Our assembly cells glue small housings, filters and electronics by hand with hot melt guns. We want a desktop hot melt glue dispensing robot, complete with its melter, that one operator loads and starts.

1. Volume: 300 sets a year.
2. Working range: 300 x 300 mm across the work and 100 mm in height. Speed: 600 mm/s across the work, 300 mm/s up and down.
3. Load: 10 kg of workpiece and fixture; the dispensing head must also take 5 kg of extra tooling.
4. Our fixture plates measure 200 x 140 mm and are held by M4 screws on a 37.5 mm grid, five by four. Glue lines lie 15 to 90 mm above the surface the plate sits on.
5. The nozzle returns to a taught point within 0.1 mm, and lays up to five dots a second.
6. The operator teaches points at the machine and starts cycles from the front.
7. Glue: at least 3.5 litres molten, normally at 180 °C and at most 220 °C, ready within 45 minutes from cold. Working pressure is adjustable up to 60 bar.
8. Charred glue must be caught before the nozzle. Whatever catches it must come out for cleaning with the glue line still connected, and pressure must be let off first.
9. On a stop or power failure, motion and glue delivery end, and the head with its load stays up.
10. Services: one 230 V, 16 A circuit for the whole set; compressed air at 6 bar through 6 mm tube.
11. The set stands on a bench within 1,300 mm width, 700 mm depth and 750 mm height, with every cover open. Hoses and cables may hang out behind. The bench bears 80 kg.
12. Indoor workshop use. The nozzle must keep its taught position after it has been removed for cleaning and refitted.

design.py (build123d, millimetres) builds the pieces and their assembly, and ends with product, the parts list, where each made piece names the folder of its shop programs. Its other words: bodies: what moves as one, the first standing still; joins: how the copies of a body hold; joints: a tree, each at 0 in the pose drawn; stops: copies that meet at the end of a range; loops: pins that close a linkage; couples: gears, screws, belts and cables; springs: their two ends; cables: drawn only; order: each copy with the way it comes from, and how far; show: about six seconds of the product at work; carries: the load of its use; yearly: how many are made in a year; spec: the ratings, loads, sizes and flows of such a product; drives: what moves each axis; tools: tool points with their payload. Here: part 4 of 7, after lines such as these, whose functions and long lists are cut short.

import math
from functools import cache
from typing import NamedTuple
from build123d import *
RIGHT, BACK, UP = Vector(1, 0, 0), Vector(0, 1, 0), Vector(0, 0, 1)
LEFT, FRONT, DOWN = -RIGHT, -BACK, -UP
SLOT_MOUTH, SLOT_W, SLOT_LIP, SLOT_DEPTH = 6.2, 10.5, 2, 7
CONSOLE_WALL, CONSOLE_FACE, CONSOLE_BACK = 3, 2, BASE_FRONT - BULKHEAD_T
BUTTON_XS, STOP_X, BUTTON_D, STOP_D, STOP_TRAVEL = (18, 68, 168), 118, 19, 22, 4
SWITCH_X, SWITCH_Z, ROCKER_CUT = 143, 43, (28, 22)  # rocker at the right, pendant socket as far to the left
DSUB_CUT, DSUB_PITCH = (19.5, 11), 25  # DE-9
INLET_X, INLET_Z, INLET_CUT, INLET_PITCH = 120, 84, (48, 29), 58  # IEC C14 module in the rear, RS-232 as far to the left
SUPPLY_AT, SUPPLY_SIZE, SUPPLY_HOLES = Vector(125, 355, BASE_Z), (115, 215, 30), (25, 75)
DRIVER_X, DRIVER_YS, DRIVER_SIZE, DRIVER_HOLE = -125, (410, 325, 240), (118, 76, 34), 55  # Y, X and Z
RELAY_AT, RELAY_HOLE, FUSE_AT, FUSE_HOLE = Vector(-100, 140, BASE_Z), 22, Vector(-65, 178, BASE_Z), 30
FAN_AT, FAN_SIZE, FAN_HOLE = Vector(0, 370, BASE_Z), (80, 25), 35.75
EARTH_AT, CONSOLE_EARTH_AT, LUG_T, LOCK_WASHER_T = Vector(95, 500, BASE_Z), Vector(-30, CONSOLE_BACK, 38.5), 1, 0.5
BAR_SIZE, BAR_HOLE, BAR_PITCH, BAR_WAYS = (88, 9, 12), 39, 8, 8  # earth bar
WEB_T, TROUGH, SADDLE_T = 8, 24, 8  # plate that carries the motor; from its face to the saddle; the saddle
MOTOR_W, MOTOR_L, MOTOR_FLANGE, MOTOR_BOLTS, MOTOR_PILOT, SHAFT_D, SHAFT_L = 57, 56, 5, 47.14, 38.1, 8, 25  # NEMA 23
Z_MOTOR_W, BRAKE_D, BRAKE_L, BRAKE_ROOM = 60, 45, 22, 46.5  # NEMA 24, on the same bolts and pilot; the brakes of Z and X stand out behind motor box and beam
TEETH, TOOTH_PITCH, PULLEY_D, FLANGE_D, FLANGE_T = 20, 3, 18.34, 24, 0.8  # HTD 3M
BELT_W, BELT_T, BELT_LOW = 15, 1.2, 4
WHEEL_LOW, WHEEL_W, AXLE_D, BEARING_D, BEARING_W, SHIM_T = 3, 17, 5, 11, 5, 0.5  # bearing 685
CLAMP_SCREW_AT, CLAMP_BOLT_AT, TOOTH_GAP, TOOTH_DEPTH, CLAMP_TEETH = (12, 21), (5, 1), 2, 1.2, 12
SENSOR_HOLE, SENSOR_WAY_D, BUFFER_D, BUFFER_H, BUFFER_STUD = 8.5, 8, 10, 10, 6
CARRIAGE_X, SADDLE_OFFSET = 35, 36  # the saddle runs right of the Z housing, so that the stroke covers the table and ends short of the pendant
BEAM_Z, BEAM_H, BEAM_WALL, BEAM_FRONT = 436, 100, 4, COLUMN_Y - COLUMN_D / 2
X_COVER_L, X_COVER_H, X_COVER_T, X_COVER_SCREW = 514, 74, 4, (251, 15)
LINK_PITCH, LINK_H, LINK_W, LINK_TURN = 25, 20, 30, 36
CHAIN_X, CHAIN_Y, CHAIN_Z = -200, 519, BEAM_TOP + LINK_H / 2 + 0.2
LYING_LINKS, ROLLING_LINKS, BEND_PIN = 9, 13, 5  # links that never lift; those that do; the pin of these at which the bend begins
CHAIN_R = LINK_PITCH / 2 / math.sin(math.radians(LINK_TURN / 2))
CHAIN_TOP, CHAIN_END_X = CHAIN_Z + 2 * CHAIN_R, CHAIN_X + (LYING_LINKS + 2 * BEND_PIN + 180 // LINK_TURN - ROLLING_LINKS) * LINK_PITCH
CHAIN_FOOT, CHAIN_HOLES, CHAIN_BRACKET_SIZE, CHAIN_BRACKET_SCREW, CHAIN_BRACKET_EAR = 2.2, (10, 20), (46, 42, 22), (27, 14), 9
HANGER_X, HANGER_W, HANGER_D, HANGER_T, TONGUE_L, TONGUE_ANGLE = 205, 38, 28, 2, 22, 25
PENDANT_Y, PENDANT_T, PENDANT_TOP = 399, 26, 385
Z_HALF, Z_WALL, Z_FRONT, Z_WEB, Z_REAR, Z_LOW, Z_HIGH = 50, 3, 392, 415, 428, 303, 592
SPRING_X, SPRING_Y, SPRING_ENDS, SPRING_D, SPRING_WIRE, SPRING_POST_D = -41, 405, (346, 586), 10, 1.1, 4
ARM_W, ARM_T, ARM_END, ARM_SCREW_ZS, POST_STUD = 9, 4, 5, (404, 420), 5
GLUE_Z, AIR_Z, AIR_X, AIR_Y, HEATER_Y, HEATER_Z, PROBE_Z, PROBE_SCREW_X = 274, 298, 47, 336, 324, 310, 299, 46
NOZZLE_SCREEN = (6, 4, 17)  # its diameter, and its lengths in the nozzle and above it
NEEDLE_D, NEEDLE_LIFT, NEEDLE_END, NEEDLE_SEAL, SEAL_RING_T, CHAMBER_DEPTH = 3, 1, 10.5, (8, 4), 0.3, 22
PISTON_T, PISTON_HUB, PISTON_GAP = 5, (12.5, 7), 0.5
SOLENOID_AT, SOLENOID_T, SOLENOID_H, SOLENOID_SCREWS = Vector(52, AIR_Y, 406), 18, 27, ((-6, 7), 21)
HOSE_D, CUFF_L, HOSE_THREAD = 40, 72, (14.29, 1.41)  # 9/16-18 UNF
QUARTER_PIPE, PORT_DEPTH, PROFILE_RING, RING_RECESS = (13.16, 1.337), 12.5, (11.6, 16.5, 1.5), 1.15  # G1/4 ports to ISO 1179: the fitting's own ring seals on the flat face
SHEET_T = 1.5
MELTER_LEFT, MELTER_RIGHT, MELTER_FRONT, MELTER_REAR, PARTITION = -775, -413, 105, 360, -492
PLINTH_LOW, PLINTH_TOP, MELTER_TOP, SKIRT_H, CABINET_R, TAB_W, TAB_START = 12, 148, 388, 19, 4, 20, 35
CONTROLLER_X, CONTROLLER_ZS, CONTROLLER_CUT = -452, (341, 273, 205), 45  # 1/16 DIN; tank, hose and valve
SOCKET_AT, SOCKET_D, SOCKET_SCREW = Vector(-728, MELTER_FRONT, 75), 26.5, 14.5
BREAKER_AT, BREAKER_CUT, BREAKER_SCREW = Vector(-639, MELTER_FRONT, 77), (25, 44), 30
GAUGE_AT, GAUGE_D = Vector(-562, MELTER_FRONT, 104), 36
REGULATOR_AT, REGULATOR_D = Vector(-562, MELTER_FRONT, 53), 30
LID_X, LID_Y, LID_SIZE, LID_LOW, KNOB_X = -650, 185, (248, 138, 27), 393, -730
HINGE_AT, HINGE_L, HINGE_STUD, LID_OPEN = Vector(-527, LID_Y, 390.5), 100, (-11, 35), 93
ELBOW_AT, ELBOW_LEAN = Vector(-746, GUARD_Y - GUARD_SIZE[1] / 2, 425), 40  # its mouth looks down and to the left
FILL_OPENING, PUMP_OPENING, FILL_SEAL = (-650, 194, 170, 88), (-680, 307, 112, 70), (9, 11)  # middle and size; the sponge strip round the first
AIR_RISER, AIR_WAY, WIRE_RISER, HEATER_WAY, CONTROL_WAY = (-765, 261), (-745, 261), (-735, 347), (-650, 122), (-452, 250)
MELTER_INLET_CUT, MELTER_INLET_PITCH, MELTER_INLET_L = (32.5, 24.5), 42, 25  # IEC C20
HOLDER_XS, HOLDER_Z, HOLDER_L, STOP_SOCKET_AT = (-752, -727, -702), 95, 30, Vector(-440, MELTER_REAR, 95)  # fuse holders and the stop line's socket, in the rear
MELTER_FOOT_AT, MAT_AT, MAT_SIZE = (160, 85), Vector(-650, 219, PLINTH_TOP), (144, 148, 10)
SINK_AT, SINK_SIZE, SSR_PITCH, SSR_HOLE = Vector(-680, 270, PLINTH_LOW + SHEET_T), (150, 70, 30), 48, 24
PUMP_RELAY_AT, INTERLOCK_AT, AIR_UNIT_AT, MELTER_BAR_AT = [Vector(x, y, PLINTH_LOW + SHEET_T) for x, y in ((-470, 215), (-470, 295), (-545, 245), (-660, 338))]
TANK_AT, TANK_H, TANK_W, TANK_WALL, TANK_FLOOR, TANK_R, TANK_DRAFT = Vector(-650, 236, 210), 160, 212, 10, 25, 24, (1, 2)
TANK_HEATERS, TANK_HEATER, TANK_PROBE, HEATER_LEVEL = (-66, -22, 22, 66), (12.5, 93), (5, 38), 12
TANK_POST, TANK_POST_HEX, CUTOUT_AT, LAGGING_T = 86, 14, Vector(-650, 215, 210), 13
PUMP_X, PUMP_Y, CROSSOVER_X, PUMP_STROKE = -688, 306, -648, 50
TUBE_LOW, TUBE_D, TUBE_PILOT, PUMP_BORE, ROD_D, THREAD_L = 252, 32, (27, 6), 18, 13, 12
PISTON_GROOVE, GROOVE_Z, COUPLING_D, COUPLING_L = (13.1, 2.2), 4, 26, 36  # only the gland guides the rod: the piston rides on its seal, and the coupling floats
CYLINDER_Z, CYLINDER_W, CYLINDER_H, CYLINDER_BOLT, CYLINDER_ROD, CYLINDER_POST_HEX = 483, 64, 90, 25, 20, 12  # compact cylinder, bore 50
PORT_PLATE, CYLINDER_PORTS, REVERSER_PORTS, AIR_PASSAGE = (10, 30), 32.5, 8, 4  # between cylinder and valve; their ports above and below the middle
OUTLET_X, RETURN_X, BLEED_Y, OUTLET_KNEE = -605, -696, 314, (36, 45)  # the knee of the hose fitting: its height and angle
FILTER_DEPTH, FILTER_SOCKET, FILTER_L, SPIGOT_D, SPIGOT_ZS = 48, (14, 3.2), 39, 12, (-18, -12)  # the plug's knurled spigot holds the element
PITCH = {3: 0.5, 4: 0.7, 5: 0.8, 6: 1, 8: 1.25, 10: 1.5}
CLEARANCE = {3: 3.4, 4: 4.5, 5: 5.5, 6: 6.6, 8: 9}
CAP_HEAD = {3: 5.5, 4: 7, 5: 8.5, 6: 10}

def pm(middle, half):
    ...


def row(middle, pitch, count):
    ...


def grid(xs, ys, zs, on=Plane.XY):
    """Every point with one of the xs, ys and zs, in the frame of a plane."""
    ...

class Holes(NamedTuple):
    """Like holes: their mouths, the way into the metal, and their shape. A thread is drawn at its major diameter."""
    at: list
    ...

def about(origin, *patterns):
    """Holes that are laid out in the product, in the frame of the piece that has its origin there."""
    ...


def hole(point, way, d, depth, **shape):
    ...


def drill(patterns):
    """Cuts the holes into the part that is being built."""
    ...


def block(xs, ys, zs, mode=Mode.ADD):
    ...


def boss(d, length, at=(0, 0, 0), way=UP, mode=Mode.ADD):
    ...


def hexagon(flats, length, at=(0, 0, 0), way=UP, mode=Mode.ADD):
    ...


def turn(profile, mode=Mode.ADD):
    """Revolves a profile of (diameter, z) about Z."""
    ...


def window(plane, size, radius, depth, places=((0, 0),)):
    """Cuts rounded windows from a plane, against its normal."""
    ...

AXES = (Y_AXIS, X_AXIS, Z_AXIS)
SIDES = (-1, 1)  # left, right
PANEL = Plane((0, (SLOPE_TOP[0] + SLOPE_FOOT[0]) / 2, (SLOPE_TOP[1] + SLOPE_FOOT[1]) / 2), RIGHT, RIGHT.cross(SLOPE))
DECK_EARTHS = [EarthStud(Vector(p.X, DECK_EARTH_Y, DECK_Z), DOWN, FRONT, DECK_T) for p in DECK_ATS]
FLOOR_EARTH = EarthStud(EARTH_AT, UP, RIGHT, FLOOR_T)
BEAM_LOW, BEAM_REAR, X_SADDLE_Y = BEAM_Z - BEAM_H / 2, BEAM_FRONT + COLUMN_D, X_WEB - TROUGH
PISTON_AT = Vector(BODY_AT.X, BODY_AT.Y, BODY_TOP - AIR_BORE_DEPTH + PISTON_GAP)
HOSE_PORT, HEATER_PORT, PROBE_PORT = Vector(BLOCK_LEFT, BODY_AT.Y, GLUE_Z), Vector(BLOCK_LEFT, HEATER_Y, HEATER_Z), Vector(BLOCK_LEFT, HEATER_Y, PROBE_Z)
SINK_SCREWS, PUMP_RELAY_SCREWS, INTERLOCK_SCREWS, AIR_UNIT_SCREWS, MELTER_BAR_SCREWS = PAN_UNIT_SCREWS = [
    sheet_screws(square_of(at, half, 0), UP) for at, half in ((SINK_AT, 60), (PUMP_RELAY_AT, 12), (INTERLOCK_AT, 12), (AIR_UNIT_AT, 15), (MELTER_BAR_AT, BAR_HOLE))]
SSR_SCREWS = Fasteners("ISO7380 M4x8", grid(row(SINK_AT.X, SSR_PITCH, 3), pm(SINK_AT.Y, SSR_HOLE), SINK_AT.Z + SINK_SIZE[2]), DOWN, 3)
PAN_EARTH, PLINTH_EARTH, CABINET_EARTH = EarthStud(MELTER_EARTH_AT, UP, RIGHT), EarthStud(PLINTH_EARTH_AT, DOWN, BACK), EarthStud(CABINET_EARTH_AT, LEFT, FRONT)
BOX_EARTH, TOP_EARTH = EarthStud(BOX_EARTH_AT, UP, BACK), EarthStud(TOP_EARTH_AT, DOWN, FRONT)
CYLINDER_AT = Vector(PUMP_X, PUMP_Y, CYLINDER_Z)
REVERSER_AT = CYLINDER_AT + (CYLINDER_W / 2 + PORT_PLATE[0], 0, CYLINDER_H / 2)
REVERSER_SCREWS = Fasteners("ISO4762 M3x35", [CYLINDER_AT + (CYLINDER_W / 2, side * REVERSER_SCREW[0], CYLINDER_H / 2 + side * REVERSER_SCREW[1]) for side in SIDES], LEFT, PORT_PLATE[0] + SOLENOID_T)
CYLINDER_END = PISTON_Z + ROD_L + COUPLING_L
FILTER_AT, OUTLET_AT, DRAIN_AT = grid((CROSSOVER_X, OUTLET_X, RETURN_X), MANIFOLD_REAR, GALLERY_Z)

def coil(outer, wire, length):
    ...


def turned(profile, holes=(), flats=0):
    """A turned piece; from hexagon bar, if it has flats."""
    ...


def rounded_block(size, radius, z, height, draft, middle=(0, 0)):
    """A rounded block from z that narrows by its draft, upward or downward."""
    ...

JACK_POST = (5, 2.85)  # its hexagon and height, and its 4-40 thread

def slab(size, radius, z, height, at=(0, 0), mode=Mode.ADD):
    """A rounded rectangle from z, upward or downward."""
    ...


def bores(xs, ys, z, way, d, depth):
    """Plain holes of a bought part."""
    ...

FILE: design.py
# ================================================================ bought: drives and guides
def make_stepper_stator(width=MOTOR_W):
    with BuildPart() as part:
        slab((width, width), 4, 0, -MOTOR_L)
        for corner in grid(pm(0, width / 2), pm(0, width / 2), 0):
            slab([width - MOTOR_PILOT] * 2, 4.5, -MOTOR_FLANGE, -MOTOR_L, (corner.X, corner.Y), Mode.SUBTRACT)
        boss(MOTOR_PILOT, 1.6)
        block((width / 2, width / 2 + 5), pm(0, 8), (2 - MOTOR_L, 10 - MOTOR_L))  # keyed socket of its lead
        boss(SHAFT_D + 0.06, MOTOR_L + 1.6, (0, 0, 1.6), DOWN, Mode.SUBTRACT)
        boss(30.4, 30.1, (0, 0, -12), DOWN, Mode.SUBTRACT)
        drill([bores(pm(0, MOTOR_BOLTS / 2), pm(0, MOTOR_BOLTS / 2), 0, DOWN, CLEARANCE[4], MOTOR_FLANGE)])
    return part.part


def make_stepper_rotor():
    """Its rear shaft reaches into the brake."""
    with BuildPart() as part:
        turn([(SHAFT_D, 4 - MOTOR_L - BRAKE_L), (SHAFT_D, -42.05), (30, -42.05), (30, -12.05), (SHAFT_D, -12.05), (SHAFT_D, SHAFT_L - 0.5), (SHAFT_D - 1, SHAFT_L)])
        block(pm(0, SHAFT_D), (SHAFT_D / 2 - 0.5, SHAFT_D), (4, SHAFT_L), Mode.SUBTRACT)
    return part.part


BRAKE_SOCKET = Vector(13, 0, -MOTOR_L - BRAKE_L - 3)


def make_motor_brake(socket=False):
    """Its magnet holds the motor's rear shaft until its coil is fed."""
    with BuildPart() as part:
        boss(BRAKE_D, BRAKE_L, (0, 0, -MOTOR_L), DOWN)
        chamfer(part.edges().group_by(Axis.Z)[0], 1)
        if socket:  # keyed, for a lead of its own; the others are fed by the motor's lead
            slab((8, 12), 1, BRAKE_SOCKET.Z, 3, (BRAKE_SOCKET.X, 0))
        boss(SHAFT_D + 0.06, BRAKE_L - 3, (0, 0, -MOTOR_L), DOWN, Mode.SUBTRACT)
    return part.part


PULLEY_HUB = (18, WEB_T - 5)  # diameter, and its end above the motor's face
WHEEL_PROFILE = [(FLANGE_D, 0), (FLANGE_D, FLANGE_T), (PULLEY_D, FLANGE_T), (PULLEY_D, WHEEL_W - FLANGE_T), (FLANGE_D, WHEEL_W - FLANGE_T), (FLANGE_D, WHEEL_W)]


def tooth_gaps(low):
    with BuildSketch(Plane.XY.offset(low + FLANGE_T)) as gaps:
        with PolarLocations(PULLEY_D / 2 - TOOTH_DEPTH + TOOTH_GAP / 2, TEETH):
            Circle(TOOTH_GAP / 2)
    extrude(gaps.sketch, WHEEL_W - 2 * FLANGE_T, mode=Mode.SUBTRACT)


def make_pulley():
    low = WEB_T + WHEEL_LOW
    with BuildPart() as part:
        turn([PULLEY_HUB, (PULLEY_HUB[0], low), *[(d, low + z) for d, z in WHEEL_PROFILE]])
        tooth_gaps(low)
        drill([hole((0, 0, 0), UP, SHAFT_D, low + WHEEL_W, through=True), hole((0, 0, WEB_T - 1), BACK, 4, PULLEY_HUB[0] / 2, through=True)])
    return part.part


def make_idler_wheel():
    with BuildPart() as part:
        turn(WHEEL_PROFILE)
        tooth_gaps(0)
        drill([hole((0, 0, WHEEL_W), DOWN, 9, WHEEL_W, through=True), *[hole((0, 0, z), way, BEARING_D - 0.01, BEARING_W, flat=True, cone=BEARING_D + 0.6) for z, way in ((WHEEL_W, DOWN), (0, UP))]])
    return part.part


def make_belt(span):
    """Its back, as one loop; its teeth lie in the grooves of pulley, idler and clamp, and its two ends meet in the clamp"""
    with BuildPart() as part:
        with BuildSketch(Plane((span / 2, 0, BELT_LOW))):
            SlotCenterToCenter(span, PULLEY_D + 2 * BELT_T)
            SlotCenterToCenter(span, PULLEY_D, mode=Mode.SUBTRACT)
        extrude(amount=BELT_W)
    return part.part


INNER_RING_D = 6.9


def make_inner_ring():
    return coil(INNER_RING_D, (INNER_RING_D - AXLE_D) / 2, BEARING_W)


def make_outer_ring():
    return coil(BEARING_D, (BEARING_D - INNER_RING_D - 0.1) / 2, BEARING_W)


def make_shim(length=SHIM_T):
    return coil(INNER_RING_D, (INNER_RING_D - AXLE_D - 0.1) / 2, length)


def rail_section(guide, play=0):
    with BuildSketch(Plane.YZ) as section:
        Rectangle(guide.width + 2 * play, guide.height + play, align=(Align.CENTER, Align.MIN))
        with Locations(*[(y, 0.72 * guide.height) for y in pm(0, guide.width / 2 + play)]):
            Rectangle(2, guide.height / 4 - 2 * play, mode=Mode.SUBTRACT)
    return section.sketch


def make_rail(guide, length, count):
    with BuildPart() as part:
        extrude(rail_section(guide), length / 2, both=True)
        drill([bores(row(0, guide.pitch, count), 0, guide.height, DOWN, CLEARANCE[guide.screw], guide.height)._replace(sink=(CAP_HEAD[guide.screw] + 0.5, guide.height - guide.grip))])
    return part.part


def block_holes(guide):
    return Holes(grid(pm(0, guide.holes), pm(0, guide.holes), guide.block[2]), DOWN, guide.screw, 1.5 * guide.screw, True, PITCH[guide.screw])


def make_guide_block(guide):
    length, width, top = guide.block
    with BuildPart() as part:
        block(pm(0, length / 2), pm(0, width / 2), (0.37 * guide.height, top))
        for side in SIDES:  # end caps with their wipers
            block((side * 0.35 * length, side * length), pm(0, width), (top - 0.5, top), Mode.SUBTRACT)
        extrude(rail_section(guide, 0.02), length, both=True, mode=Mode.SUBTRACT)
        drill([block_holes(guide)])
    return part.part


def make_home_sensor():
    with BuildPart() as part:
        slab((2 * SENSOR_HOLE + 7, 13), 2, 0, 3)
        block(pm(0, 4), pm(0, 6.5), (3, TROUGH - 2))
        block(pm(0, 4), pm(0, 2.5), (10, TROUGH), Mode.SUBTRACT)
        drill([bores(pm(0, SENSOR_HOLE), 0, 0, UP, CLEARANCE[3], 3)])
    return part.part


def make_buffer():
    return turned([(4, -BUFFER_STUD), (4, 0), (BUFFER_D, 0), (BUFFER_D, BUFFER_H)])


def make_buffer_spacer(length):
    return turned([(4, -BUFFER_STUD), (4, 0), (9.3, 0), (9.3, length)], [hole((0, 0, length), DOWN, 4, BUFFER_STUD + 2, flat=True)], 8)


def make_spring_post():
    start, end = pm(Z_WEB - SPRING_Y, SPRING_D / 2 + 0.5)  # the neck that takes the hook
    return turned([(4, -POST_STUD), (4, 0), (SPRING_POST_D + 3, 0), (SPRING_POST_D + 3, start), (SPRING_POST_D, start), (SPRING_POST_D, end), (SPRING_POST_D + 1.5, end), (SPRING_POST_D + 1.5, end + 1)])


def link_plates(inside, outside):
    for side in SIDES:
        with BuildSketch(Plane((LINK_PITCH / 2, side * inside, 0), RIGHT, BACK * side)) as plate:
            SlotCenterToCenter(LINK_PITCH, LINK_H)
        extrude(plate.sketch, outside - inside, dir=BACK * side)


LINK_ROOM, LINK_PIN, LINK_BAR = 20, 6, 2  # inside width, pin, and cross bar


def make_inner_link():
    with BuildPart() as part:
        link_plates(LINK_ROOM / 2, LINK_W / 2 - 2.6)
        block((0.5, LINK_PITCH - 0.5), pm(0, LINK_ROOM / 2), (-LINK_H / 2, LINK_BAR - LINK_H / 2))
        block((4, LINK_PITCH - 4), pm(0, LINK_ROOM / 2), (LINK_H / 2 - LINK_BAR, LINK_H / 2))
        for x in (0, LINK_PITCH):
            for side in SIDES:
                boss(LINK_PIN, 2.6, (x, side * (LINK_W / 2 - 2.6), 0), BACK * side)
    return part.part


def make_outer_link(end=False):
    """An end link has a foot with two screw holes, and no upper bar."""
    low = (LINK_BAR - (CHAIN_FOOT if end else LINK_BAR) - LINK_H / 2, LINK_BAR - LINK_H / 2)
    with BuildPart() as part:
        link_plates(LINK_W / 2 - 2.3, LINK_W / 2)
        for gap, zs in [(0.5, low), (4, (LINK_H / 2 - LINK_BAR, LINK_H / 2))][:2 - end]:
            block((gap + end, LINK_PITCH - gap - end), pm(0, LINK_ROOM / 2 - 0.3), zs)
            block(pm(LINK_PITCH / 2, 2.2), pm(0, LINK_W / 2 - 2.3), zs)
        drill([Holes(grid((0, LINK_PITCH), -LINK_W / 2, 0), BACK, LINK_PIN + 0.2, LINK_W, True), *[bores(CHAIN_HOLES, 0, low[0], UP, CLEARANCE[3], CHAIN_FOOT)] * end])
    return part.part


# ================================================================ bought: base
def make_slot_nut():
    with BuildPart() as part:
        block(pm(0, 9), pm(0, SLOT_W / 2 - 0.2), (-SLOT_LIP, 0.4 - SLOT_DEPTH))
        block(pm(0, 9), pm(0, SLOT_MOUTH / 2 - 0.1), (-SLOT_LIP, -0.5))
        drill([hole((0, 0, 0), DOWN, 6, SLOT_DEPTH, through=True)])
    return part.part


def make_foot(d, height, thread, stud):
    return turned([(d - 2, 0), (d, 1), (d - 4, height), (thread, height), (thread, height + stud)])


def make_grommet(d, wall):
    return turned([(d + 1, -wall - 1.4), (d + 3, -wall), (d, -wall), (d, 0), (d + 3, 0), (d + 1, 1.4)], [hole((0, 0, 1.5), DOWN, d - 3, wall + 3, through=True)])


def make_valve_connector():
    return turned([(6, -8), (6, 0), (8, 0), (8, 5)])


def make_push_button():
    with BuildPart() as part:
        turn([(12, -34), (12, -26), (BUTTON_D, -26), (BUTTON_D, 0), (BUTTON_D + 3, 0), (BUTTON_D + 3, 1), (BUTTON_D - 1, 2.5)])
        boss(15, 6, (0, 0, 2.5), DOWN, Mode.SUBTRACT)
    return part.part


def make_button_cap():
    return turned([(15, -3.5), (15, 2.5), (13, 3.2)])


def make_stop_switch():
    with BuildPart() as part:
        turn([(STOP_D - 2, -36), (STOP_D - 2, -14), (STOP_D, -14), (STOP_D, 0), (30, 0), (30, 3), (24, 5), (24, 9)])
        boss(14.1, 12, (0, 0, 9), DOWN, Mode.SUBTRACT)
        boss(17, STOP_TRAVEL + 3, (0, 0, 4), DOWN, Mode.SUBTRACT)
    return part.part


def make_stop_mushroom():
    return turned([(16.8, 1), (16.8, 4), (14, 4), (14, 9 + STOP_TRAVEL), (32, 9 + STOP_TRAVEL), (32, 19), (28, 22), (16, 23.5)])


def make_rocker_housing():
    with BuildPart() as part:
        slab((31, 26), 1, 0, 2)
        slab(ROCKER_CUT, 2.5, 0, -20)
        for side in SIDES:  # sprung barbs
            barb = [(side * x, z) for x, z in ((13.5, -CONSOLE_WALL), (14.4, -CONSOLE_WALL), (14, -CONSOLE_WALL - 6), (13.5, -CONSOLE_WALL - 6))]
            extrude(Face(Wire.make_polygon([(x, 0, z) for x, z in barb])), 4, both=True)
            block((side * 11.5, side * 13), pm(0, 4.5), (-1, -19), Mode.SUBTRACT)
        block(pm(0, 10.5), pm(0, 9.5), (2, -3), Mode.SUBTRACT)
    return part.part


def make_rocker():
    with BuildPart() as part:
        with BuildSketch(Plane.XZ):
            Polygon((-10.5, -3), (10.5, -3), (10.5, 6), (0, 3.5), (-10.5, 2.5), align=None)
        extrude(amount=9.5, both=True)
    return part.part


DSUB_SHELL, PLUG_L = ((16.4, 8), 2.5, 6), 38  # DE-9: size, corner and height of its shell; the plug with its sleeve


def make_dsub_socket():
    with BuildPart() as part:
        slab((31, 12.5), 1, 0, 1)
        slab(*DSUB_SHELL[:2], 1, DSUB_SHELL[2])
        slab((DSUB_CUT[0] - 0.5, DSUB_CUT[1] - 0.5), 2.5, 0, -9)
        drill([bores(pm(0, DSUB_PITCH / 2), 0, 0, UP, 3.2, 1)])
    return part.part


def make_pendant_plug():
    with BuildPart() as part:
        with BuildSketch(Plane.XZ):
            Polygon((-17, 3), (17, 3), (17, 14), (10, 17), (8, 27), (-8, 27), (-10, 17), (-17, 14), align=None)
        extrude(amount=7.5, both=True)
        fillet(part.edges().filter_by(lambda e: abs(e.center().Y) > 7 and 4 < e.center().Z < 26), 2)
        turn([(11, 26), (8, PLUG_L)])
        for x in pm(0, DSUB_PITCH / 2):  # thumb screws, with their tips in the jack posts
            boss(5.5, 20, (x, 0, 12))
            boss(6.2, JACK_POST[0] + 1, (x, 0, 0), mode=Mode.SUBTRACT)
            boss(JACK_POST[1] - 0.1, 3, (x, 0, JACK_POST[0] + 1), DOWN)
        slab([v - 0.04 for v in DSUB_SHELL[0]], DSUB_SHELL[1], 3, DSUB_SHELL[2] - 2, mode=Mode.SUBTRACT)
    return part.part


def make_mains_inlet():
    with BuildPart() as part:
        slab((INLET_PITCH + 10, INLET_CUT[1] + 4), 4, 0, 2)
        slab((INLET_CUT[0] - 0.4, INLET_CUT[1] - 0.4), 5.5, 0, -40)
        slab((24.5, 16.5), 3, 2, -17, (-7, 0), Mode.SUBTRACT)  # IEC C14
        slab((10, 22), 1, 2, 1.5, (15, 0))  # fuse drawer
        drill([bores(pm(0, INLET_PITCH / 2), 0, 0, UP, CLEARANCE[3], 2)])
    return part.part


def make_melter_inlet():
    with BuildPart() as part:
        slab((MELTER_INLET_PITCH + 11, MELTER_INLET_CUT[1] + 6), 4, 0, 2)
        slab((MELTER_INLET_CUT[0] - 0.4, MELTER_INLET_CUT[1] - 0.4), 2, 0, -MELTER_INLET_L)
        slab((29, 21), 3, 2, -20, mode=Mode.SUBTRACT)  # IEC C20
        drill([bores(pm(0, MELTER_INLET_PITCH / 2), 0, 0, UP, CLEARANCE[3], 2)])
    return part.part


def base_threads(xs, ys=0):
    """M4 holes in the underside of a bought unit."""
    return Holes(grid(xs, ys, 0), UP, 4, 8, True, PITCH[4])


SUPPLY_THREADS = base_threads(*[pm(0, half) for half in SUPPLY_HOLES])


def make_power_supply():
    width, length, height = SUPPLY_SIZE
    with BuildPart() as part:
        slab((width, length), 1, 0, height)
        block(pm(0, width / 2 - 8), (-length / 2, 16 - length / 2), (18, height), Mode.SUBTRACT)  # terminal strip
        drill([SUPPLY_THREADS])
    return part.part


def make_stepper_driver():
    width, depth, height = DRIVER_SIZE
    with BuildPart() as part:
        slab((width, depth), 1, 0, 3)
        block(pm(0, DRIVER_HOLE - 5), pm(0, depth / 2), (3, height))
        block(pm(0, DRIVER_HOLE - 9), (-depth / 2, 12 - depth / 2), (22, height), Mode.SUBTRACT)  # plug-in terminals
        drill([bores(pm(0, DRIVER_HOLE), 0, 0, UP, CLEARANCE[4], 3)])
    return part.part


def make_stop_relay():
    with BuildPart() as part:
        slab((2 * RELAY_HOLE + 10, 28), 3, 0, 2)
        slab((2 * RELAY_HOLE - 10, 28), 1, 2, 43)
        drill([bores(pm(0, RELAY_HOLE), 0, 0, UP, CLEARANCE[4], 2)])
    return part.part


def make_fan():
    width, height = FAN_SIZE
    with BuildPart() as part:
        slab((width, width), 4, 0, height)
        boss(width - 4, height, mode=Mode.SUBTRACT)
        boss(32, height)
        with PolarLocations(width / 3, 4, 45):
            Box(width / 3, 3, 3, align=(Align.CENTER, Align.CENTER, Align.MIN))
        with Locations((0, 0, height / 2)):
            with PolarLocations(25, 7):
                Box(22, 18, 1.2, rotation=(40, 0, 0))
        drill([bores(pm(0, FAN_HOLE), pm(0, FAN_HOLE), 0, UP, CLEARANCE[4], height)])
    return part.part


def make_earth_lug():
    with BuildPart() as part:
        boss(8, LUG_T)
        block((0, 9), pm(0, 2), (0, LUG_T))
        block((8, 18), pm(0, 2), (0, 4))
        drill([hole((0, 0, 0), UP, 4.3, LUG_T, through=True)])
    return part.part


BAR_THREADS, FUSE_THREADS = base_threads(pm(0, BAR_HOLE)), base_threads(pm(0, FUSE_HOLE))


def make_earth_bar():
    with BuildPart() as part:
        slab(BAR_SIZE[:2], 1, 0, BAR_SIZE[2])
        drill([BAR_THREADS, bores(row(0, BAR_PITCH, BAR_WAYS), 0, BAR_SIZE[2], DOWN, 2, 8)])
    return part.part


def make_lock_washer():
    return coil(8, 1.85, LOCK_WASHER_T)


# ================================================================ bought: teach pendant; x across, y up from its top, z to the front from its face
PENDANT_HALF = [(49, 0), (49, -75), (35, -108), (35, -203)]
PENDANT_SCREEN = ((70, 51), -44)
KEY_SIZE, KEY_XS, KEY_YS, SOFT_KEY_Y, KEY_SINK = (11.5, 10), row(0, 14.5, 4), row(-136, 12.4, 7)[::-1], -84, 1
KEYS = {"Dark key": [(x, y) for x in KEY_XS[:3] for y in KEY_YS[:3] if (x, y) != (KEY_XS[1], KEY_YS[1])],
        "White key": [(x, y) for x in KEY_XS[:3] for y in KEY_YS[3:]] + [(x, SOFT_KEY_Y) for x in row(0, 20, 3)],
        "Blue key": [(KEY_XS[3], y) for y in KEY_YS if y != KEY_YS[2]], "Red key": [(KEY_XS[1], KEY_YS[1]), (KEY_XS[3], KEY_YS[2])]}
LOOP_SIZE, LOOP_OPENING, LOOP_FRONT = (64, 20), 42, 18


def make_pendant_case():
    with BuildPart() as part:
        with BuildSketch() as outline:
            Polygon(*[(-x, y) for x, y in PENDANT_HALF], *PENDANT_HALF[::-1], align=None)
            fillet([v for v in outline.vertices() if v.Y in (PENDANT_HALF[1][1], PENDANT_HALF[2][1])], 40)
            fillet([v for v in outline.vertices() if v.Y in (0, PENDANT_HALF[3][1])], 8)
        extrude(amount=-PENDANT_T)
        fillet(part.edges().group_by(Axis.Z)[-1], 4)
        slab(PENDANT_SCREEN[0], 1, 0, -2, (0, PENDANT_SCREEN[1]), Mode.SUBTRACT)
        window(Plane.XY, KEY_SIZE, 1.5, KEY_SINK, sum(KEYS.values(), []))
        with BuildSketch(Plane((0, PENDANT_HALF[3][1], -PENDANT_T / 2), RIGHT, FRONT)):
            RectangleRounded(*DSUB_SHELL[0], DSUB_SHELL[1])
        extrude(amount=DSUB_SHELL[2] - 1)
        for post in grid(pm(0, DSUB_PITCH / 2), PENDANT_HALF[3][1], -PENDANT_T / 2):
            hexagon(JACK_POST[0], JACK_POST[0] - 1, post, FRONT)
            boss(JACK_POST[1], JACK_POST[0], post, FRONT, Mode.SUBTRACT)
    return part.part


def make_pendant_screen():
    with BuildPart() as part:
        slab(PENDANT_SCREEN[0], 1, -2, 1.2, (0, PENDANT_SCREEN[1]))
    return part.part


def make_pendant_key():
    with BuildPart() as part:
        slab(KEY_SIZE, 1.5, -KEY_SINK, 2)
    return part.part


def make_pendant_loop():
    """Lies on the hanger's tongue, with its back against the beam's cover."""
    back, slope = PENDANT_Y - BEAM_FRONT + X_COVER_T, math.tan(math.radians(TONGUE_ANGLE))
    rest = lambda z: BEAM_LOW - PENDANT_TOP + (BEAM_FRONT - PENDANT_Y + z) * slope - HANGER_T * math.tan(math.radians(TONGUE_ANGLE / 2)) * slope
    with BuildPart() as part:
        with BuildSketch(Plane.XY.offset(-LOOP_FRONT)) as outline:
            Rectangle(*LOOP_SIZE, align=(Align.CENTER, Align.MIN))
            fillet(outline.vertices().group_by(Axis.Y)[-1], 7)
        extrude(amount=back + LOOP_FRONT)
        opening = [(0, y, z) for y, z in ((0, -LOOP_FRONT), (rest(-LOOP_FRONT), -LOOP_FRONT), (rest(back), back), (0, back))]
        extrude(Face(Wire.make_polygon(opening)), LOOP_OPENING / 2, both=True, mode=Mode.SUBTRACT)
    return part.part


# ================================================================ bought: air and glue fittings
def elbow(at, way, d, rise, reach, z=UP):
    """A push-in elbow that stands on a face."""
    hexagon(d, 5, at, z)
    boss(d - 2, rise + d / 2 - 1, at, z)
    boss(d, reach + d / 2, Vector(at) + z * rise - way * d / 2, way)
    boss(d + 2, 2, Vector(at) + z * rise + way * reach, way)
    boss(d / 2, 8, Vector(at) + z * rise + way * (reach + 2), -way, Mode.SUBTRACT)


SOLENOID_BODY, SOLENOID_COIL, SOLENOID_PLUG, SOLENOID_CAP = (-22, 22), (-40, -22), (-75, -42), (22, 30)  # along it, from the body's middle
SOLENOID_PORTS = (AIR_X - SOLENOID_AT.X, -16)  # outlet and inlet


def make_solenoid_body():
    with BuildPart() as part:
        block(SOLENOID_BODY, pm(0, SOLENOID_T / 2), (0, SOLENOID_H))
        for x in SOLENOID_PORTS:
            boss(9, 3, (x, 0, 0), DOWN)
            boss(6, 10, (x, 0, -3), UP, Mode.SUBTRACT)
        drill([Holes(grid(SOLENOID_SCREWS[0], -SOLENOID_T / 2, SOLENOID_SCREWS[1]), BACK, 3.2, SOLENOID_T, True)])
    return part.part


def make_solenoid_coil():
    with BuildPart() as part:
        for xs in (SOLENOID_COIL, SOLENOID_PLUG):
            slab((xs[1] - xs[0], SOLENOID_T), 2, 0, SOLENOID_H, (sum(xs) / 2, 0))
        block((SOLENOID_PLUG[1], SOLENOID_COIL[0]), pm(0, 6), (3, SOLENOID_H - 3))
    return part.part


def make_solenoid_cap():
    with BuildPart() as part:
        block(SOLENOID_CAP, pm(0, SOLENOID_T / 2), (1, SOLENOID_H - 1))
        fillet(part.edges().group_by(Axis.X)[-1], 2)
    return part.part


def make_solenoid_elbow():
    with BuildPart() as part:
        elbow((0, 0, 0), RIGHT, 12, 17, 19)
    return part.part


def make_air_fitting():
    return turned([(5, -10), (5, 0), (10, 0), (10, 6)], [hole((0, 0, 6), DOWN, 6, 5, flat=True), hole((0, 0, 6), DOWN, 2.5, 16, through=True)])


def make_bulkhead_union():
    return turned([(12, -20), (12, 0), (16, 0), (16, 4), (12, 4), (12, 8)], [hole((0, 0, 8), DOWN, 6, 28, through=True)], 14)


def make_bulkhead_elbow():
    with BuildPart() as part:
        boss(10, 14, way=DOWN)
        elbow((0, 0, 0), RIGHT, 11, 7, 12)
        boss(14, 1)
    return part.part


NIPPLE_HEX, NIPPLE_THREAD_L, HOSE_NUT = (19, 6), 10, (19, 18)
STUD_END = [(QUARTER_PIPE[0], -NIPPLE_THREAD_L), (QUARTER_PIPE[0], -2), (PROFILE_RING[0], -2), (PROFILE_RING[0], RING_RECESS), (PROFILE_RING[1], RING_RECESS), (PROFILE_RING[1], 0), (NIPPLE_HEX[0] - 0.2, 0), (22.5, 1)]  # G1/4, ISO 1179


def make_profile_ring():
    return coil(PROFILE_RING[1], (PROFILE_RING[1] - PROFILE_RING[0]) / 2, PROFILE_RING[2])


def make_hose_nipple():
    d, top = HOSE_THREAD[0], NIPPLE_HEX[1]
    return turned([*STUD_END, (22.5, top - 1), (NIPPLE_HEX[0] - 0.2, top), (d, top), (d, top + NIPPLE_THREAD_L)],
                  [hole((0, 0, -NIPPLE_THREAD_L), UP, 5, top + 2 * NIPPLE_THREAD_L, through=True)], NIPPLE_HEX[0])


KNEE = Pos(0, 0, OUTLET_KNEE[0]) * Rot(0, -OUTLET_KNEE[1], 0) * Pos(0, 0, 6)  # where the hose's end of the bent nipple lies
KNEE_THREAD = [(KNEE * Pos(0, 0, NIPPLE_HEX[1] + z)).position for z in (NIPPLE_THREAD_L, 0)]


def make_bent_nipple():
    d, knee = HOSE_THREAD[0], Vector(0, 0, OUTLET_KNEE[0])
    leg = KNEE_THREAD[0] - knee
    with BuildPart() as part:
        add(turned([*STUD_END, (22.5, knee.Z - 9), (NIPPLE_HEX[0] - 0.2, knee.Z - 8), (d, knee.Z - 8), (d, knee.Z)], (), NIPPLE_HEX[0]))
        with Locations(knee):
            Sphere(d / 2 + 0.5)
        boss(d, leg.length, knee, leg)
        boss(5, leg.length + 2, knee - leg.normalized(), leg, Mode.SUBTRACT)
        boss(5, knee.Z + NIPPLE_THREAD_L + 1.5, knee + UP * 1.5, DOWN, Mode.SUBTRACT)
    return part.part


HOSE_NUT_Z, CUFF_Z = NIPPLE_HEX[1] + 2, 32


def make_hose_nut():
    top = HOSE_NUT_Z + HOSE_NUT[1]
    return turned([(19, HOSE_NUT_Z), (22.5, HOSE_NUT_Z + 1), (22.5, top - 1), (19, top), (13, top), (13, CUFF_Z)],
                  [hole((0, 0, HOSE_NUT_Z), UP, HOSE_THREAD[0], NIPPLE_THREAD_L - 2, flat=True), hole((0, 0, HOSE_NUT_Z), UP, 5, CUFF_Z, through=True)], HOSE_NUT[0])


def make_hose_cuff():
    with BuildPart() as part:
        boss(HOSE_D, CUFF_L, (0, 0, CUFF_Z))
        fillet(part.edges().group_by(Axis.Z)[0], 5)
        drill([hole((0, 0, CUFF_Z), UP, 5, CUFF_L, through=True)])
    return part.part


GUN_SOCKET, GUN_PLUG_L = Pos(-29, -6, 60), 30  # behind the cuff, in the frame of the hose's end


def make_gun_socket():
    """The hose's socket for the valve's heater, probe and earth."""
    with BuildPart() as part:
        turn([(18, -22), (18, 0), (13, 0), (13, 8)])
        block((0, 12), (-3, 6), (-20, -2))
        boss(HOSE_D, 30, (-GUN_SOCKET.position.X, -GUN_SOCKET.position.Y, 0), DOWN, Mode.SUBTRACT)
    return part.part


def make_gun_plug():
    return turned([(18, 0), (18, 12), (15, 13), (15, 22), (12, 23), (12, GUN_PLUG_L)], [hole((0, 0, 0), UP, 12.96, 8, flat=True)])


def make_cable_tie():
    """Round the leads of heater and probe, which run along z."""
    with BuildPart() as part:
        with BuildSketch():
            SlotOverall(13, 7, rotation=90)
            SlotOverall(11, 5, rotation=90, mode=Mode.SUBTRACT)
        extrude(amount=2.5)
        block((3, 6.5), (-5, -1), (-1, 3.5))
    return part.part


def make_valve_heater():
    return turned([(8, -31), (8, -6), (10, -6), (10, 0), (14, 0), (14, 4), (7, 4), (7, 14)], (), 12)


def make_probe(d, length):
    return turned([(d, 1 - length), (d, 0), (d + 2, 0), (d + 2, 10)])


def make_rod_seal(bore, d, height):
    with BuildPart() as part:
        add(coil(d, (d - bore) / 2 + 0.3, height))  # its lip is 0.3 inside the rod
        add(coil(d - 1.4, (d - bore) / 2 - 1.4, height / 2), mode=Mode.SUBTRACT)
    return part.part


def make_piston_seal():
    return coil(PUMP_BORE + 0.6, (PUMP_BORE + 0.6 - PISTON_GROOVE[0]) / 2, PISTON_GROOVE[1] - 0.4)  # it is 0.3 inside the tube


def make_coupling():
    """Its stud floats 0.5 sideways and 5 degrees in the socket; drawn in one"""
    return turned([(17, 0), (17, 8), (COUPLING_D, 9), (COUPLING_D, COUPLING_L - 7), (17, COUPLING_L - 6), (17, COUPLING_L), (10, COUPLING_L), (10, COUPLING_L + THREAD_L)],
                  [hole((0, 0, 0), UP, 10, THREAD_L + 3, flat=True)], COUPLING_D - 2)


def make_seal_ring():
    """A push-in retaining ring; its six barbs dig into the bore."""
    with BuildPart() as part:
        add(coil(NEEDLE_SEAL[0] + 0.3, 2, SEAL_RING_T))
        with PolarLocations(NEEDLE_SEAL[0] / 2 + 0.3, 6):
            Cylinder(1.3, 2, mode=Mode.SUBTRACT)
    return part.part


def make_port_plug():
    return turned([(10, -7), (10, 0), (14, 0), (14, 3)], [hole((0, 0, 3), DOWN, 5, 4, flat=True)])


def make_relief_valve():
    return turned([(12.5, -24), (12.5, -20), (8, -20), (8, -8), (14, -8), (14, 0), (20, 0), (20, 12), (8, 12), (8, 18)], (), 17)


def make_drain_valve():
    """Drawn shut; its spout points along -x, and its lever lies on the other side."""
    with BuildPart() as part:
        add(turned([*STUD_END, (22.5, 43), (NIPPLE_HEX[0] - 0.2, 44)], (), NIPPLE_HEX[0]))
        boss(9, 18, (0, 0, 37), LEFT)
        boss(6, 14, (0, 0, 27), RIGHT)
        block((14, 17), pm(0, 12), pm(27, 4))
        drill([hole((0, 0, -NIPPLE_THREAD_L), UP, 5, NIPPLE_THREAD_L + 22, flat=True), hole((-18, 0, 37), RIGHT, 5, 18, flat=True)])
    return part.part


def screen(bore, length, rows, wall=0.8):
    """A perforated tube, standing on z = 0; its mesh is left off"""
    add(coil(bore + 2 * wall, wall, length))
    drill([Holes([Vector(0, 0, z) - way * bore for z in rows], way, 4, 2 * bore, True) for way in (RIGHT, BACK)])


def make_filter_screen():
    with BuildPart() as part:
        screen(SPIGOT_D - 0.06, FILTER_L, row(21, 7, 4), 0.98)  # it comes out with the plug; the socket at its far end leaves no way round it
    return part.part


INLET_SCREEN_H = 9.5  # the tank's floor keeps it from coming off


def make_inlet_screen():
    with BuildPart() as part:
        screen(19.91, INLET_SCREEN_H, [3.3])
        boss(21, 0.8)
    return part.part


def make_nozzle_screen():
    """Stands in the nozzle's top, round the needle, which alone passes its closed end; its mesh is left off"""
    d, foot, height = NOZZLE_SCREEN
    top, rows = foot + height, row(foot + 8.5, 3, 5)
    return turned([(d + 0.03, 0), (d + 0.03, foot), (d + 2, foot), (d + 2, foot + 0.8), (d, foot + 0.8), (d, top)],
                  [hole((0, 0, 0), UP, d - 0.8, top - 1, flat=True), hole((0, 0, top), DOWN, NEEDLE_D + 0.2, 2, through=True),
                   bores(-d, 0, rows, RIGHT, 2, 2 * d), bores(0, -d, rows, BACK, 2, 2 * d)])


CYLINDER_BORE, CYLINDER_PISTON, CYLINDER_OUT = 50, 20, CYLINDER_Z - CYLINDER_END
REVERSER_THREADS = Holes([p - CYLINDER_AT for p in REVERSER_SCREWS.points], LEFT, 3, 8, True, PITCH[3])


def make_air_cylinder():
    room = PUMP_STROKE + CYLINDER_PISTON
    with BuildPart() as part:
        slab((CYLINDER_W, CYLINDER_W), 5, 0, CYLINDER_H)
        for z in pm(CYLINDER_H / 2, PUMP_STROKE / 2):  # reed switches
            block((-CYLINDER_W / 2 - 4, 0), pm(0, 3), pm(z, 11))
        boss(CYLINDER_BORE, room, (0, 0, (CYLINDER_H - room) / 2), mode=Mode.SUBTRACT)
        drill([hole((0, 0, 0), UP, CYLINDER_ROD + 0.06, CYLINDER_H / 2, through=True), bores(pm(0, CYLINDER_BOLT), pm(0, CYLINDER_BOLT), 0, UP, CLEARANCE[6], CYLINDER_H),
               bores(CYLINDER_W / 2, 0, pm(CYLINDER_H / 2, CYLINDER_PORTS), LEFT, AIR_PASSAGE, (CYLINDER_W - CYLINDER_BORE) / 2 + 1), REVERSER_THREADS])
    return part.part


CYLINDER_THREAD = hole((0, 0, -CYLINDER_OUT), UP, 10, THREAD_L + 3, through=True, pitch=PITCH[10])


def make_cylinder_rod():
    low, high = pm(CYLINDER_H / 2, CYLINDER_PISTON / 2)
    return turned([(CYLINDER_ROD, -CYLINDER_OUT), (CYLINDER_ROD, low), (CYLINDER_BORE - 0.1, low), (CYLINDER_BORE - 0.1, high)], [CYLINDER_THREAD])


def make_port_plate():
    """Leads the air from the valve's two outlets to the cylinder's ends."""
    thick, width = PORT_PLATE
    with BuildPart() as part:
        block((-thick, 0), pm(0, width / 2), pm(0, CYLINDER_H / 2))
        for side in SIDES:
            block(pm(-thick / 2, AIR_PASSAGE / 2), pm(0, AIR_PASSAGE / 2 + 0.5), (side * (REVERSER_PORTS - AIR_PASSAGE), side * (CYLINDER_PORTS + AIR_PASSAGE)), Mode.SUBTRACT)
        drill([bores(-thick, 0, pm(0, CYLINDER_PORTS), RIGHT, AIR_PASSAGE, thick / 2), bores(0, 0, pm(0, REVERSER_PORTS), LEFT, AIR_PASSAGE, thick / 2),
               *about(REVERSER_AT, REVERSER_SCREWS.clearance(thick))])
    return part.part


REVERSER_INLET = Vector(SOLENOID_T / 2, -SOLENOID_H / 2 - 7, 14)


def make_reversing_valve():
    with BuildPart() as part:
        block((0, SOLENOID_T), pm(0, SOLENOID_H / 2), pm(0, 24))
        slab((SOLENOID_T, SOLENOID_H - 4), 3, 24, 46, (SOLENOID_T / 2, 0))
        elbow((SOLENOID_T / 2, -SOLENOID_H / 2, 0), UP, 11, 7, REVERSER_INLET.Z - 2, FRONT)
        for z in pm(0, 14):  # silencers
            boss(10, 12, (SOLENOID_T / 2, SOLENOID_H / 2, z), BACK)
        drill([bores(0, 0, pm(0, REVERSER_PORTS), RIGHT, AIR_PASSAGE, SOLENOID_T / 2), *about(REVERSER_AT, REVERSER_SCREWS.clearance(SOLENOID_T, PORT_PLATE[0]))])
    return part.part


# ================================================================ bought: melter
def make_controller():
    with BuildPart() as part:
        slab((48, 48), 2, 0, 8)
        slab((48, 2.5), 0.5, 8, 4, (0, -22.75))  # ledge under the keys
        slab((CONTROLLER_CUT - 0.2, CONTROLLER_CUT - 0.2), 1, 0, -80)
        slab((40, 28), 1, 8, -1, (0, 6), Mode.SUBTRACT)
        for x in row(0, 10, 4):
            boss(6, 0.8, (x, -15, 8))
    return part.part


def make_controller_window():
    with BuildPart() as part:
        slab((40, 28), 1, 7, 0.8, (0, 6))
    return part.part


def make_controller_clip():
    with BuildPart() as part:
        slab((CONTROLLER_CUT + 5, CONTROLLER_CUT + 5), 2, -SHEET_T, -10)
        slab((CONTROLLER_CUT - 0.2, CONTROLLER_CUT - 0.2), 1, -SHEET_T, -10, mode=Mode.SUBTRACT)
    return part.part

def make_hose_socket():
    with BuildPart() as part:
        slab((2 * SOCKET_SCREW + 9, 2 * SOCKET_SCREW + 9), 4, 0, 3)
        boss(SOCKET_D - 0.5, 30, (0, 0, -16))
        drill([bores(pm(0, SOCKET_SCREW), pm(0, SOCKET_SCREW), 0, UP, CLEARANCE[3], 3)])
    return part.part


def make_hose_plug():
    with BuildPart() as part:
        turn([(33, 5), (33, 20), (27, 22), (26, 32), (19, 35), (19, 44)])
        with BuildSketch(Plane.XY.offset(5)):
            with PolarLocations(17.5, 12):
                Circle(2)
        extrude(amount=17, mode=Mode.SUBTRACT)
        block(pm(0, 13), pm(0, 4), (36, 43))  # cable clamp
        boss(SOCKET_D - 0.54, 9, (0, 0, 5), mode=Mode.SUBTRACT)
    return part.part


BREAKER_THREADS = Holes(grid(0, pm(0, BREAKER_SCREW), -SHEET_T), DOWN, 3, 7, True, PITCH[3])


def make_breaker():
    with BuildPart() as part:
        slab((36, 2 * BREAKER_SCREW + 10), 1, -SHEET_T, -60)
        slab((BREAKER_CUT[0] - 0.4, BREAKER_CUT[1] - 0.4), 1, -SHEET_T, 4)
        drill([BREAKER_THREADS])
    return part.part


def make_breaker_handle():
    with BuildPart() as part:
        with BuildSketch(Plane.YZ):
            Polygon((-20, 4 - SHEET_T), (-2, 4 - SHEET_T), (-16, 13), (-20, 12), align=None)
        extrude(amount=3, both=True)
    return part.part


def make_gauge():
    with BuildPart() as part:
        turn([(10, -36), (10, -24), (GAUGE_D, -24), (GAUGE_D, 0), (41, 0), (41, 8), (39, 10)])
        turn([(37, 8), (37, 9), (36, 9), (36, 10)], Mode.SUBTRACT)
    return part.part


def make_gauge_dial():
    with BuildPart() as part:
        boss(37, 1, (0, 0, 8))
        with BuildSketch(Plane.XY.offset(9)):
            with PolarLocations(15.5, 11, -45, 270, endpoint=True):
                Rectangle(3, 0.6)
        extrude(amount=-0.3, mode=Mode.SUBTRACT)
        boss(2, 1, (0, 0, 8), mode=Mode.SUBTRACT)
    return part.part


def make_gauge_pointer():
    with BuildPart() as part:
        with BuildSketch(Plane.XY.offset(9).rotated((0, 0, 215))):
            Polygon((-6, -1), (14, 0), (-6, 1), align=None)
            Circle(2)
        extrude(amount=0.5)
        boss(2, 1, (0, 0, 8))
    return part.part


def make_regulator():
    with BuildPart() as part:
        slab((40, 40), 5, -SHEET_T, -45)
        turn([(REGULATOR_D, -SHEET_T), (REGULATOR_D, 9), (28, 9), (28, 30), (25, 32)])
        boss(12, 64, (-32, 0, -32), RIGHT)
    return part.part


def make_panel_ring(thread, d, height):
    with BuildPart() as part:
        add(coil(d, (d - thread) / 2, height))
        with BuildSketch():
            with PolarLocations(d / 2 + 0.5, 16):
                Circle(1.5)
        extrude(amount=height, mode=Mode.SUBTRACT)
    return part.part


def make_knob():
    return turned([(18, 0), (18, 8), (24, 12), (24, 20), (21, 22)], [hole((0, 0, 0), UP, 5, 11, flat=True)])


KNUCKLE_D, KNUCKLE_L, HINGE_PIN = 5, 20, 2.5


def hinge_leaf(knuckles, xs, zs):
    """A leaf with its knuckles; the hinge's axis is y."""
    block(xs, pm(0, HINGE_L / 2), zs)
    boss(KNUCKLE_D + 0.4, HINGE_L, (0, -HINGE_L / 2, 0), BACK, Mode.SUBTRACT)
    for y in row(0, 2 * KNUCKLE_L, knuckles):
        boss(KNUCKLE_D, KNUCKLE_L - 0.2, (0, y - KNUCKLE_L / 2 + 0.1, 0), BACK)
        block(xs, pm(y, KNUCKLE_L / 2 - 0.1), zs)


def make_fixed_leaf():
    with BuildPart() as part:
        hinge_leaf(3, (-18, 0), (-KNUCKLE_D / 2, SHEET_T - KNUCKLE_D / 2))
        boss(HINGE_PIN, HINGE_L, (0, -HINGE_L / 2, 0), BACK)
        for y in pm(0, HINGE_STUD[1]):
            boss(4, 7, (HINGE_STUD[0], y, -KNUCKLE_D / 2), DOWN)
    return part.part


def make_lid_leaf():
    with BuildPart() as part:
        inside = LID_X + LID_SIZE[0] / 2 - SHEET_T - HINGE_AT.X
        hinge_leaf(2, (inside - SHEET_T, inside), (0, 20))
        boss(HINGE_PIN + 0.1, HINGE_L, (0, -HINGE_L / 2, 0), BACK, Mode.SUBTRACT)
    return part.part


def make_lid_pad():
    with BuildPart() as part:
        boss(8, LID_LOW - MELTER_TOP, way=DOWN)
    return part.part


SINK_THREADS = [base_threads(pm(0, 60)), Holes([p - SINK_AT for p in SSR_SCREWS.points], DOWN, 4, 7, True, PITCH[4])]
PUMP_RELAY_THREADS, AIR_UNIT_THREADS = [base_threads([p.X - at.X for p in f.points]) for f, at in ((PUMP_RELAY_SCREWS, PUMP_RELAY_AT), (AIR_UNIT_SCREWS, AIR_UNIT_AT))]


def make_heat_sink():
    length, width, height = SINK_SIZE
    with BuildPart() as part:
        block(pm(0, length / 2), pm(0, width / 2), (0, height))
        for y in row(-20, 7, 4) + row(20, 7, 4):
            block(pm(0, length / 2), pm(y, 2.5), (0, height - 8), Mode.SUBTRACT)
        drill(SINK_THREADS)
    return part.part


def make_solid_state_relay():
    with BuildPart() as part:
        slab((45, 2 * SSR_HOLE + 10), 2, 0, 23)
        for y in pm(0, SSR_HOLE + 3):
            slab((10, 15), 4, 3, 20, (0, y), Mode.SUBTRACT)
        drill([bores(0, pm(0, SSR_HOLE), 0, UP, CLEARANCE[4], 3)])
    return part.part


def make_fuse_block():
    with BuildPart() as part:
        slab((72, 36), 2, 0, 12)
        for x in row(0, 22, 3):
            slab((18, 36), 2, 12, 28, (x, 0))
        drill([FUSE_THREADS])
    return part.part


def make_pump_relay():
    with BuildPart() as part:
        slab((34, 60), 2, 0, 20)
        slab((22, 28), 1, 20, 36)
        drill([PUMP_RELAY_THREADS])
    return part.part


def make_air_unit():
    with BuildPart() as part:
        slab((42, 40), 4, 0, 50)
        boss(12, 64, (0, -32, REGULATOR_AT.Z - AIR_UNIT_AT.Z), BACK)
        boss(12, 16, (-21, 0, 20), LEFT)  # silencer of its vent
        slab((22, 28), 3, 50, 34)
        drill([AIR_UNIT_THREADS])
    return part.part


def make_air_filter():
    """Hangs outside on its stem, which runs along z; its bowl and drain point along x."""
    with BuildPart() as part:
        add(make_bulkhead_union())
        slab((30, 30), 3, 8, 30)
        boss(12, 10, (0, 0, 38))
        boss(26, 40, (15, 0, 23), RIGHT)
        boss(8, 10, (55, 0, 23), RIGHT)
        boss(6, 40, (0, 0, 8), mode=Mode.SUBTRACT)
    return part.part


def make_fuse_holder():
    with BuildPart() as part:
        turn([(9, -HOLDER_L), (9, -14), (12, -14), (12, 0), (16, 0), (16, 3), (13, 3), (13, 9)])
        block(pm(0, 5), pm(0, 0.6), (7.5, 9), Mode.SUBTRACT)
    return part.part


def make_tank_heater():
    return turned([(TANK_HEATER[0], 1 - TANK_HEATER[1]), (TANK_HEATER[0], 0), (7, 0), (7, 5)])


def make_cut_out():
    return turned([(4, -6), (4, 0), (16, 0), (16, 9), (10, 9), (10, 14)])


def make_heat_mat():
    with BuildPart() as part:
        slab(MAT_SIZE[:2], 3, 0, MAT_SIZE[2])
    return part.part


def make_fill_seal():
    """Sticks under the cabinet's top, and is squeezed onto the pump plate."""
    with BuildPart() as part:
        for extra, mode in ((FILL_SEAL[0] + 0.5, Mode.ADD), (0.5, Mode.SUBTRACT)):
            slab([size + 2 * extra for size in FILL_OPENING[2:]], 10 + extra, 0, -FILL_SEAL[1], mode=mode)
    return part.part


LAGGING_ZS = (28, 156)  # above the tank's bottom


def make_lagging():
    """A band of felt, with gaps where the pump's wires and air tube rise."""
    narrow = TANK_W - 2 * (TANK_H - LAGGING_ZS[1]) * math.tan(math.radians(TANK_DRAFT[0]))
    with BuildPart() as part:
        for extra, mode in ((LAGGING_T, Mode.ADD), (0, Mode.SUBTRACT)):
            add(rounded_block([narrow + 2 * extra] * 2, TANK_R - (TANK_W - narrow) / 2 + extra, LAGGING_ZS[1], LAGGING_ZS[0] - LAGGING_ZS[1], TANK_DRAFT[0]), mode=mode)
        block(pm(WIRE_RISER[0] - TANK_AT.X, 5), (0, TANK_W), LAGGING_ZS, Mode.SUBTRACT)
        block((-TANK_W, AIR_RISER[0] - TANK_AT.X + 4), pm(AIR_RISER[1] - TANK_AT.Y, 6), LAGGING_ZS, Mode.SUBTRACT)
    return part.part


# ================================================================ where the pieces go
def chain_pins(travel=0):
    """The points of the pins of the chain's rolling part, when the carriage has moved so far."""
    start, bend = CHAIN_X + LYING_LINKS * LINK_PITCH, BEND_PIN * LINK_PITCH + travel / 2
    for _ in range(8):
        lying = math.ceil(bend / LINK_PITCH) - 1
        gap = bend - lying * LINK_PITCH
        first = math.atan2(CHAIN_R, gap) + math.asin((LINK_PITCH ** 2 - gap ** 2 - 2 * CHAIN_R ** 2) / (2 * CHAIN_R * math.hypot(gap, CHAIN_R)))
        turns = [first + math.radians(a) for a in range(0, 180, LINK_TURN)]
        pins = [(k * LINK_PITCH, 0) for k in range(lying + 1)] + [(bend + CHAIN_R * math.sin(a), CHAIN_R - CHAIN_R * math.cos(a)) for a in turns]
        top = pins[-1][0] - math.sqrt(LINK_PITCH ** 2 - (2 * CHAIN_R - pins[-1][1]) ** 2)
        pins += [(top - k * LINK_PITCH, 2 * CHAIN_R) for k in range(ROLLING_LINKS + 1 - len(pins))]
        bend += (CHAIN_END_X + travel - start - pins[-1][0]) / 2
    return [Vector(start + x, CHAIN_Y, CHAIN_Z + z) for x, z in pins]


def chain_bends(travel=0):
    """The angle at each of these pins."""
    pins = chain_pins(travel)
    slopes = [0] + [math.degrees(math.atan2(abs(b.Z - a.Z), b.X - a.X)) for a, b in zip(pins, pins[1:])]
    return [b - a for a, b in zip(slopes, slopes[1:])]


def seat(point, x, z):
    return Plane(point, x, z).location


PINS = [Vector(CHAIN_X + k * LINK_PITCH, CHAIN_Y, CHAIN_Z) for k in range(LYING_LINKS)] + chain_pins() + [Vector(CHAIN_END_X - LINK_PITCH, CHAIN_Y, CHAIN_TOP)]
LINKS = [seat(a, b - a, (b - a).cross(BACK)) for a, b in zip(PINS, PINS[1:])]
HALF_TURN, OVER = Rot(0, 0, 180), Rot(180, 0, 0)
BUTTONS, STOP_BUTTON = [PANEL.location * Pos(x, 0, 0) for x in BUTTON_XS], PANEL.location * Pos(STOP_X, 0, 0)
ROCKER, PENDANT_SOCKET = [seat((s * SWITCH_X, CONSOLE_FACE, SWITCH_Z), RIGHT, FRONT) for s in SIDES[::-1]]
PENDANT = seat((HANGER_X, PENDANT_Y, PENDANT_TOP), RIGHT, FRONT)
PENDANT_PLUG_AT = Vector(HANGER_X, PENDANT_Y + PENDANT_T / 2, PENDANT_TOP + PENDANT_HALF[3][1] + 2)
CONTROLLERS = [seat((CONTROLLER_X, MELTER_FRONT, z), RIGHT, FRONT) for z in CONTROLLER_ZS]
HOSE_SOCKET, BREAKER, GAUGE, REGULATOR = [seat(p, RIGHT, FRONT) for p in (SOCKET_AT, BREAKER_AT, GAUGE_AT, REGULATOR_AT)]
HOSE_PORTS, DRAIN = [seat(HOSE_PORT, FRONT, LEFT), seat(OUTLET_AT, DOWN, BACK)], seat(DRAIN_AT, UP, BACK)  # the bent nipple leads the hose upward, clear of the filter's way out
HOSE_ENDS = [HOSE_PORTS[0], HOSE_PORTS[1] * KNEE]
TIE_AT, ELBOW_WAY = Vector(-70, HEATER_Y, 304), Vector(-math.sin(math.radians(ELBOW_LEAN)), 0, -math.cos(math.radians(ELBOW_LEAN)))
HOSE_WAY = Plane(HOSE_ENDS[1]).z_dir
BEARINGS = [a.idler * Pos(0, 0, z) for a in AXES for z in (WHEEL_LOW, WHEEL_LOW + WHEEL_W - BEARING_W)]
PUMP_AXIS, CLOSING_AT = Vector(PUMP_X, PUMP_Y, 0), PISTON_AT + UP * PISTON_T
SPRING_AT = Vector(CARRIAGE_X + SPRING_X, SPRING_Y, SPRING_ENDS[0] + SPRING_POST_D / 2)
STUDS = {"Floor-1": FLOOR_EARTH, "Deck-1": DECK_EARTHS[0], "Deck-2": DECK_EARTHS[1], "Plinth pan-1": PAN_EARTH, "Plinth-1": PLINTH_EARTH, "Tank cabinet-1": CABINET_EARTH,
         "Control box-1": BOX_EARTH, "Cabinet top-1": TOP_EARTH}
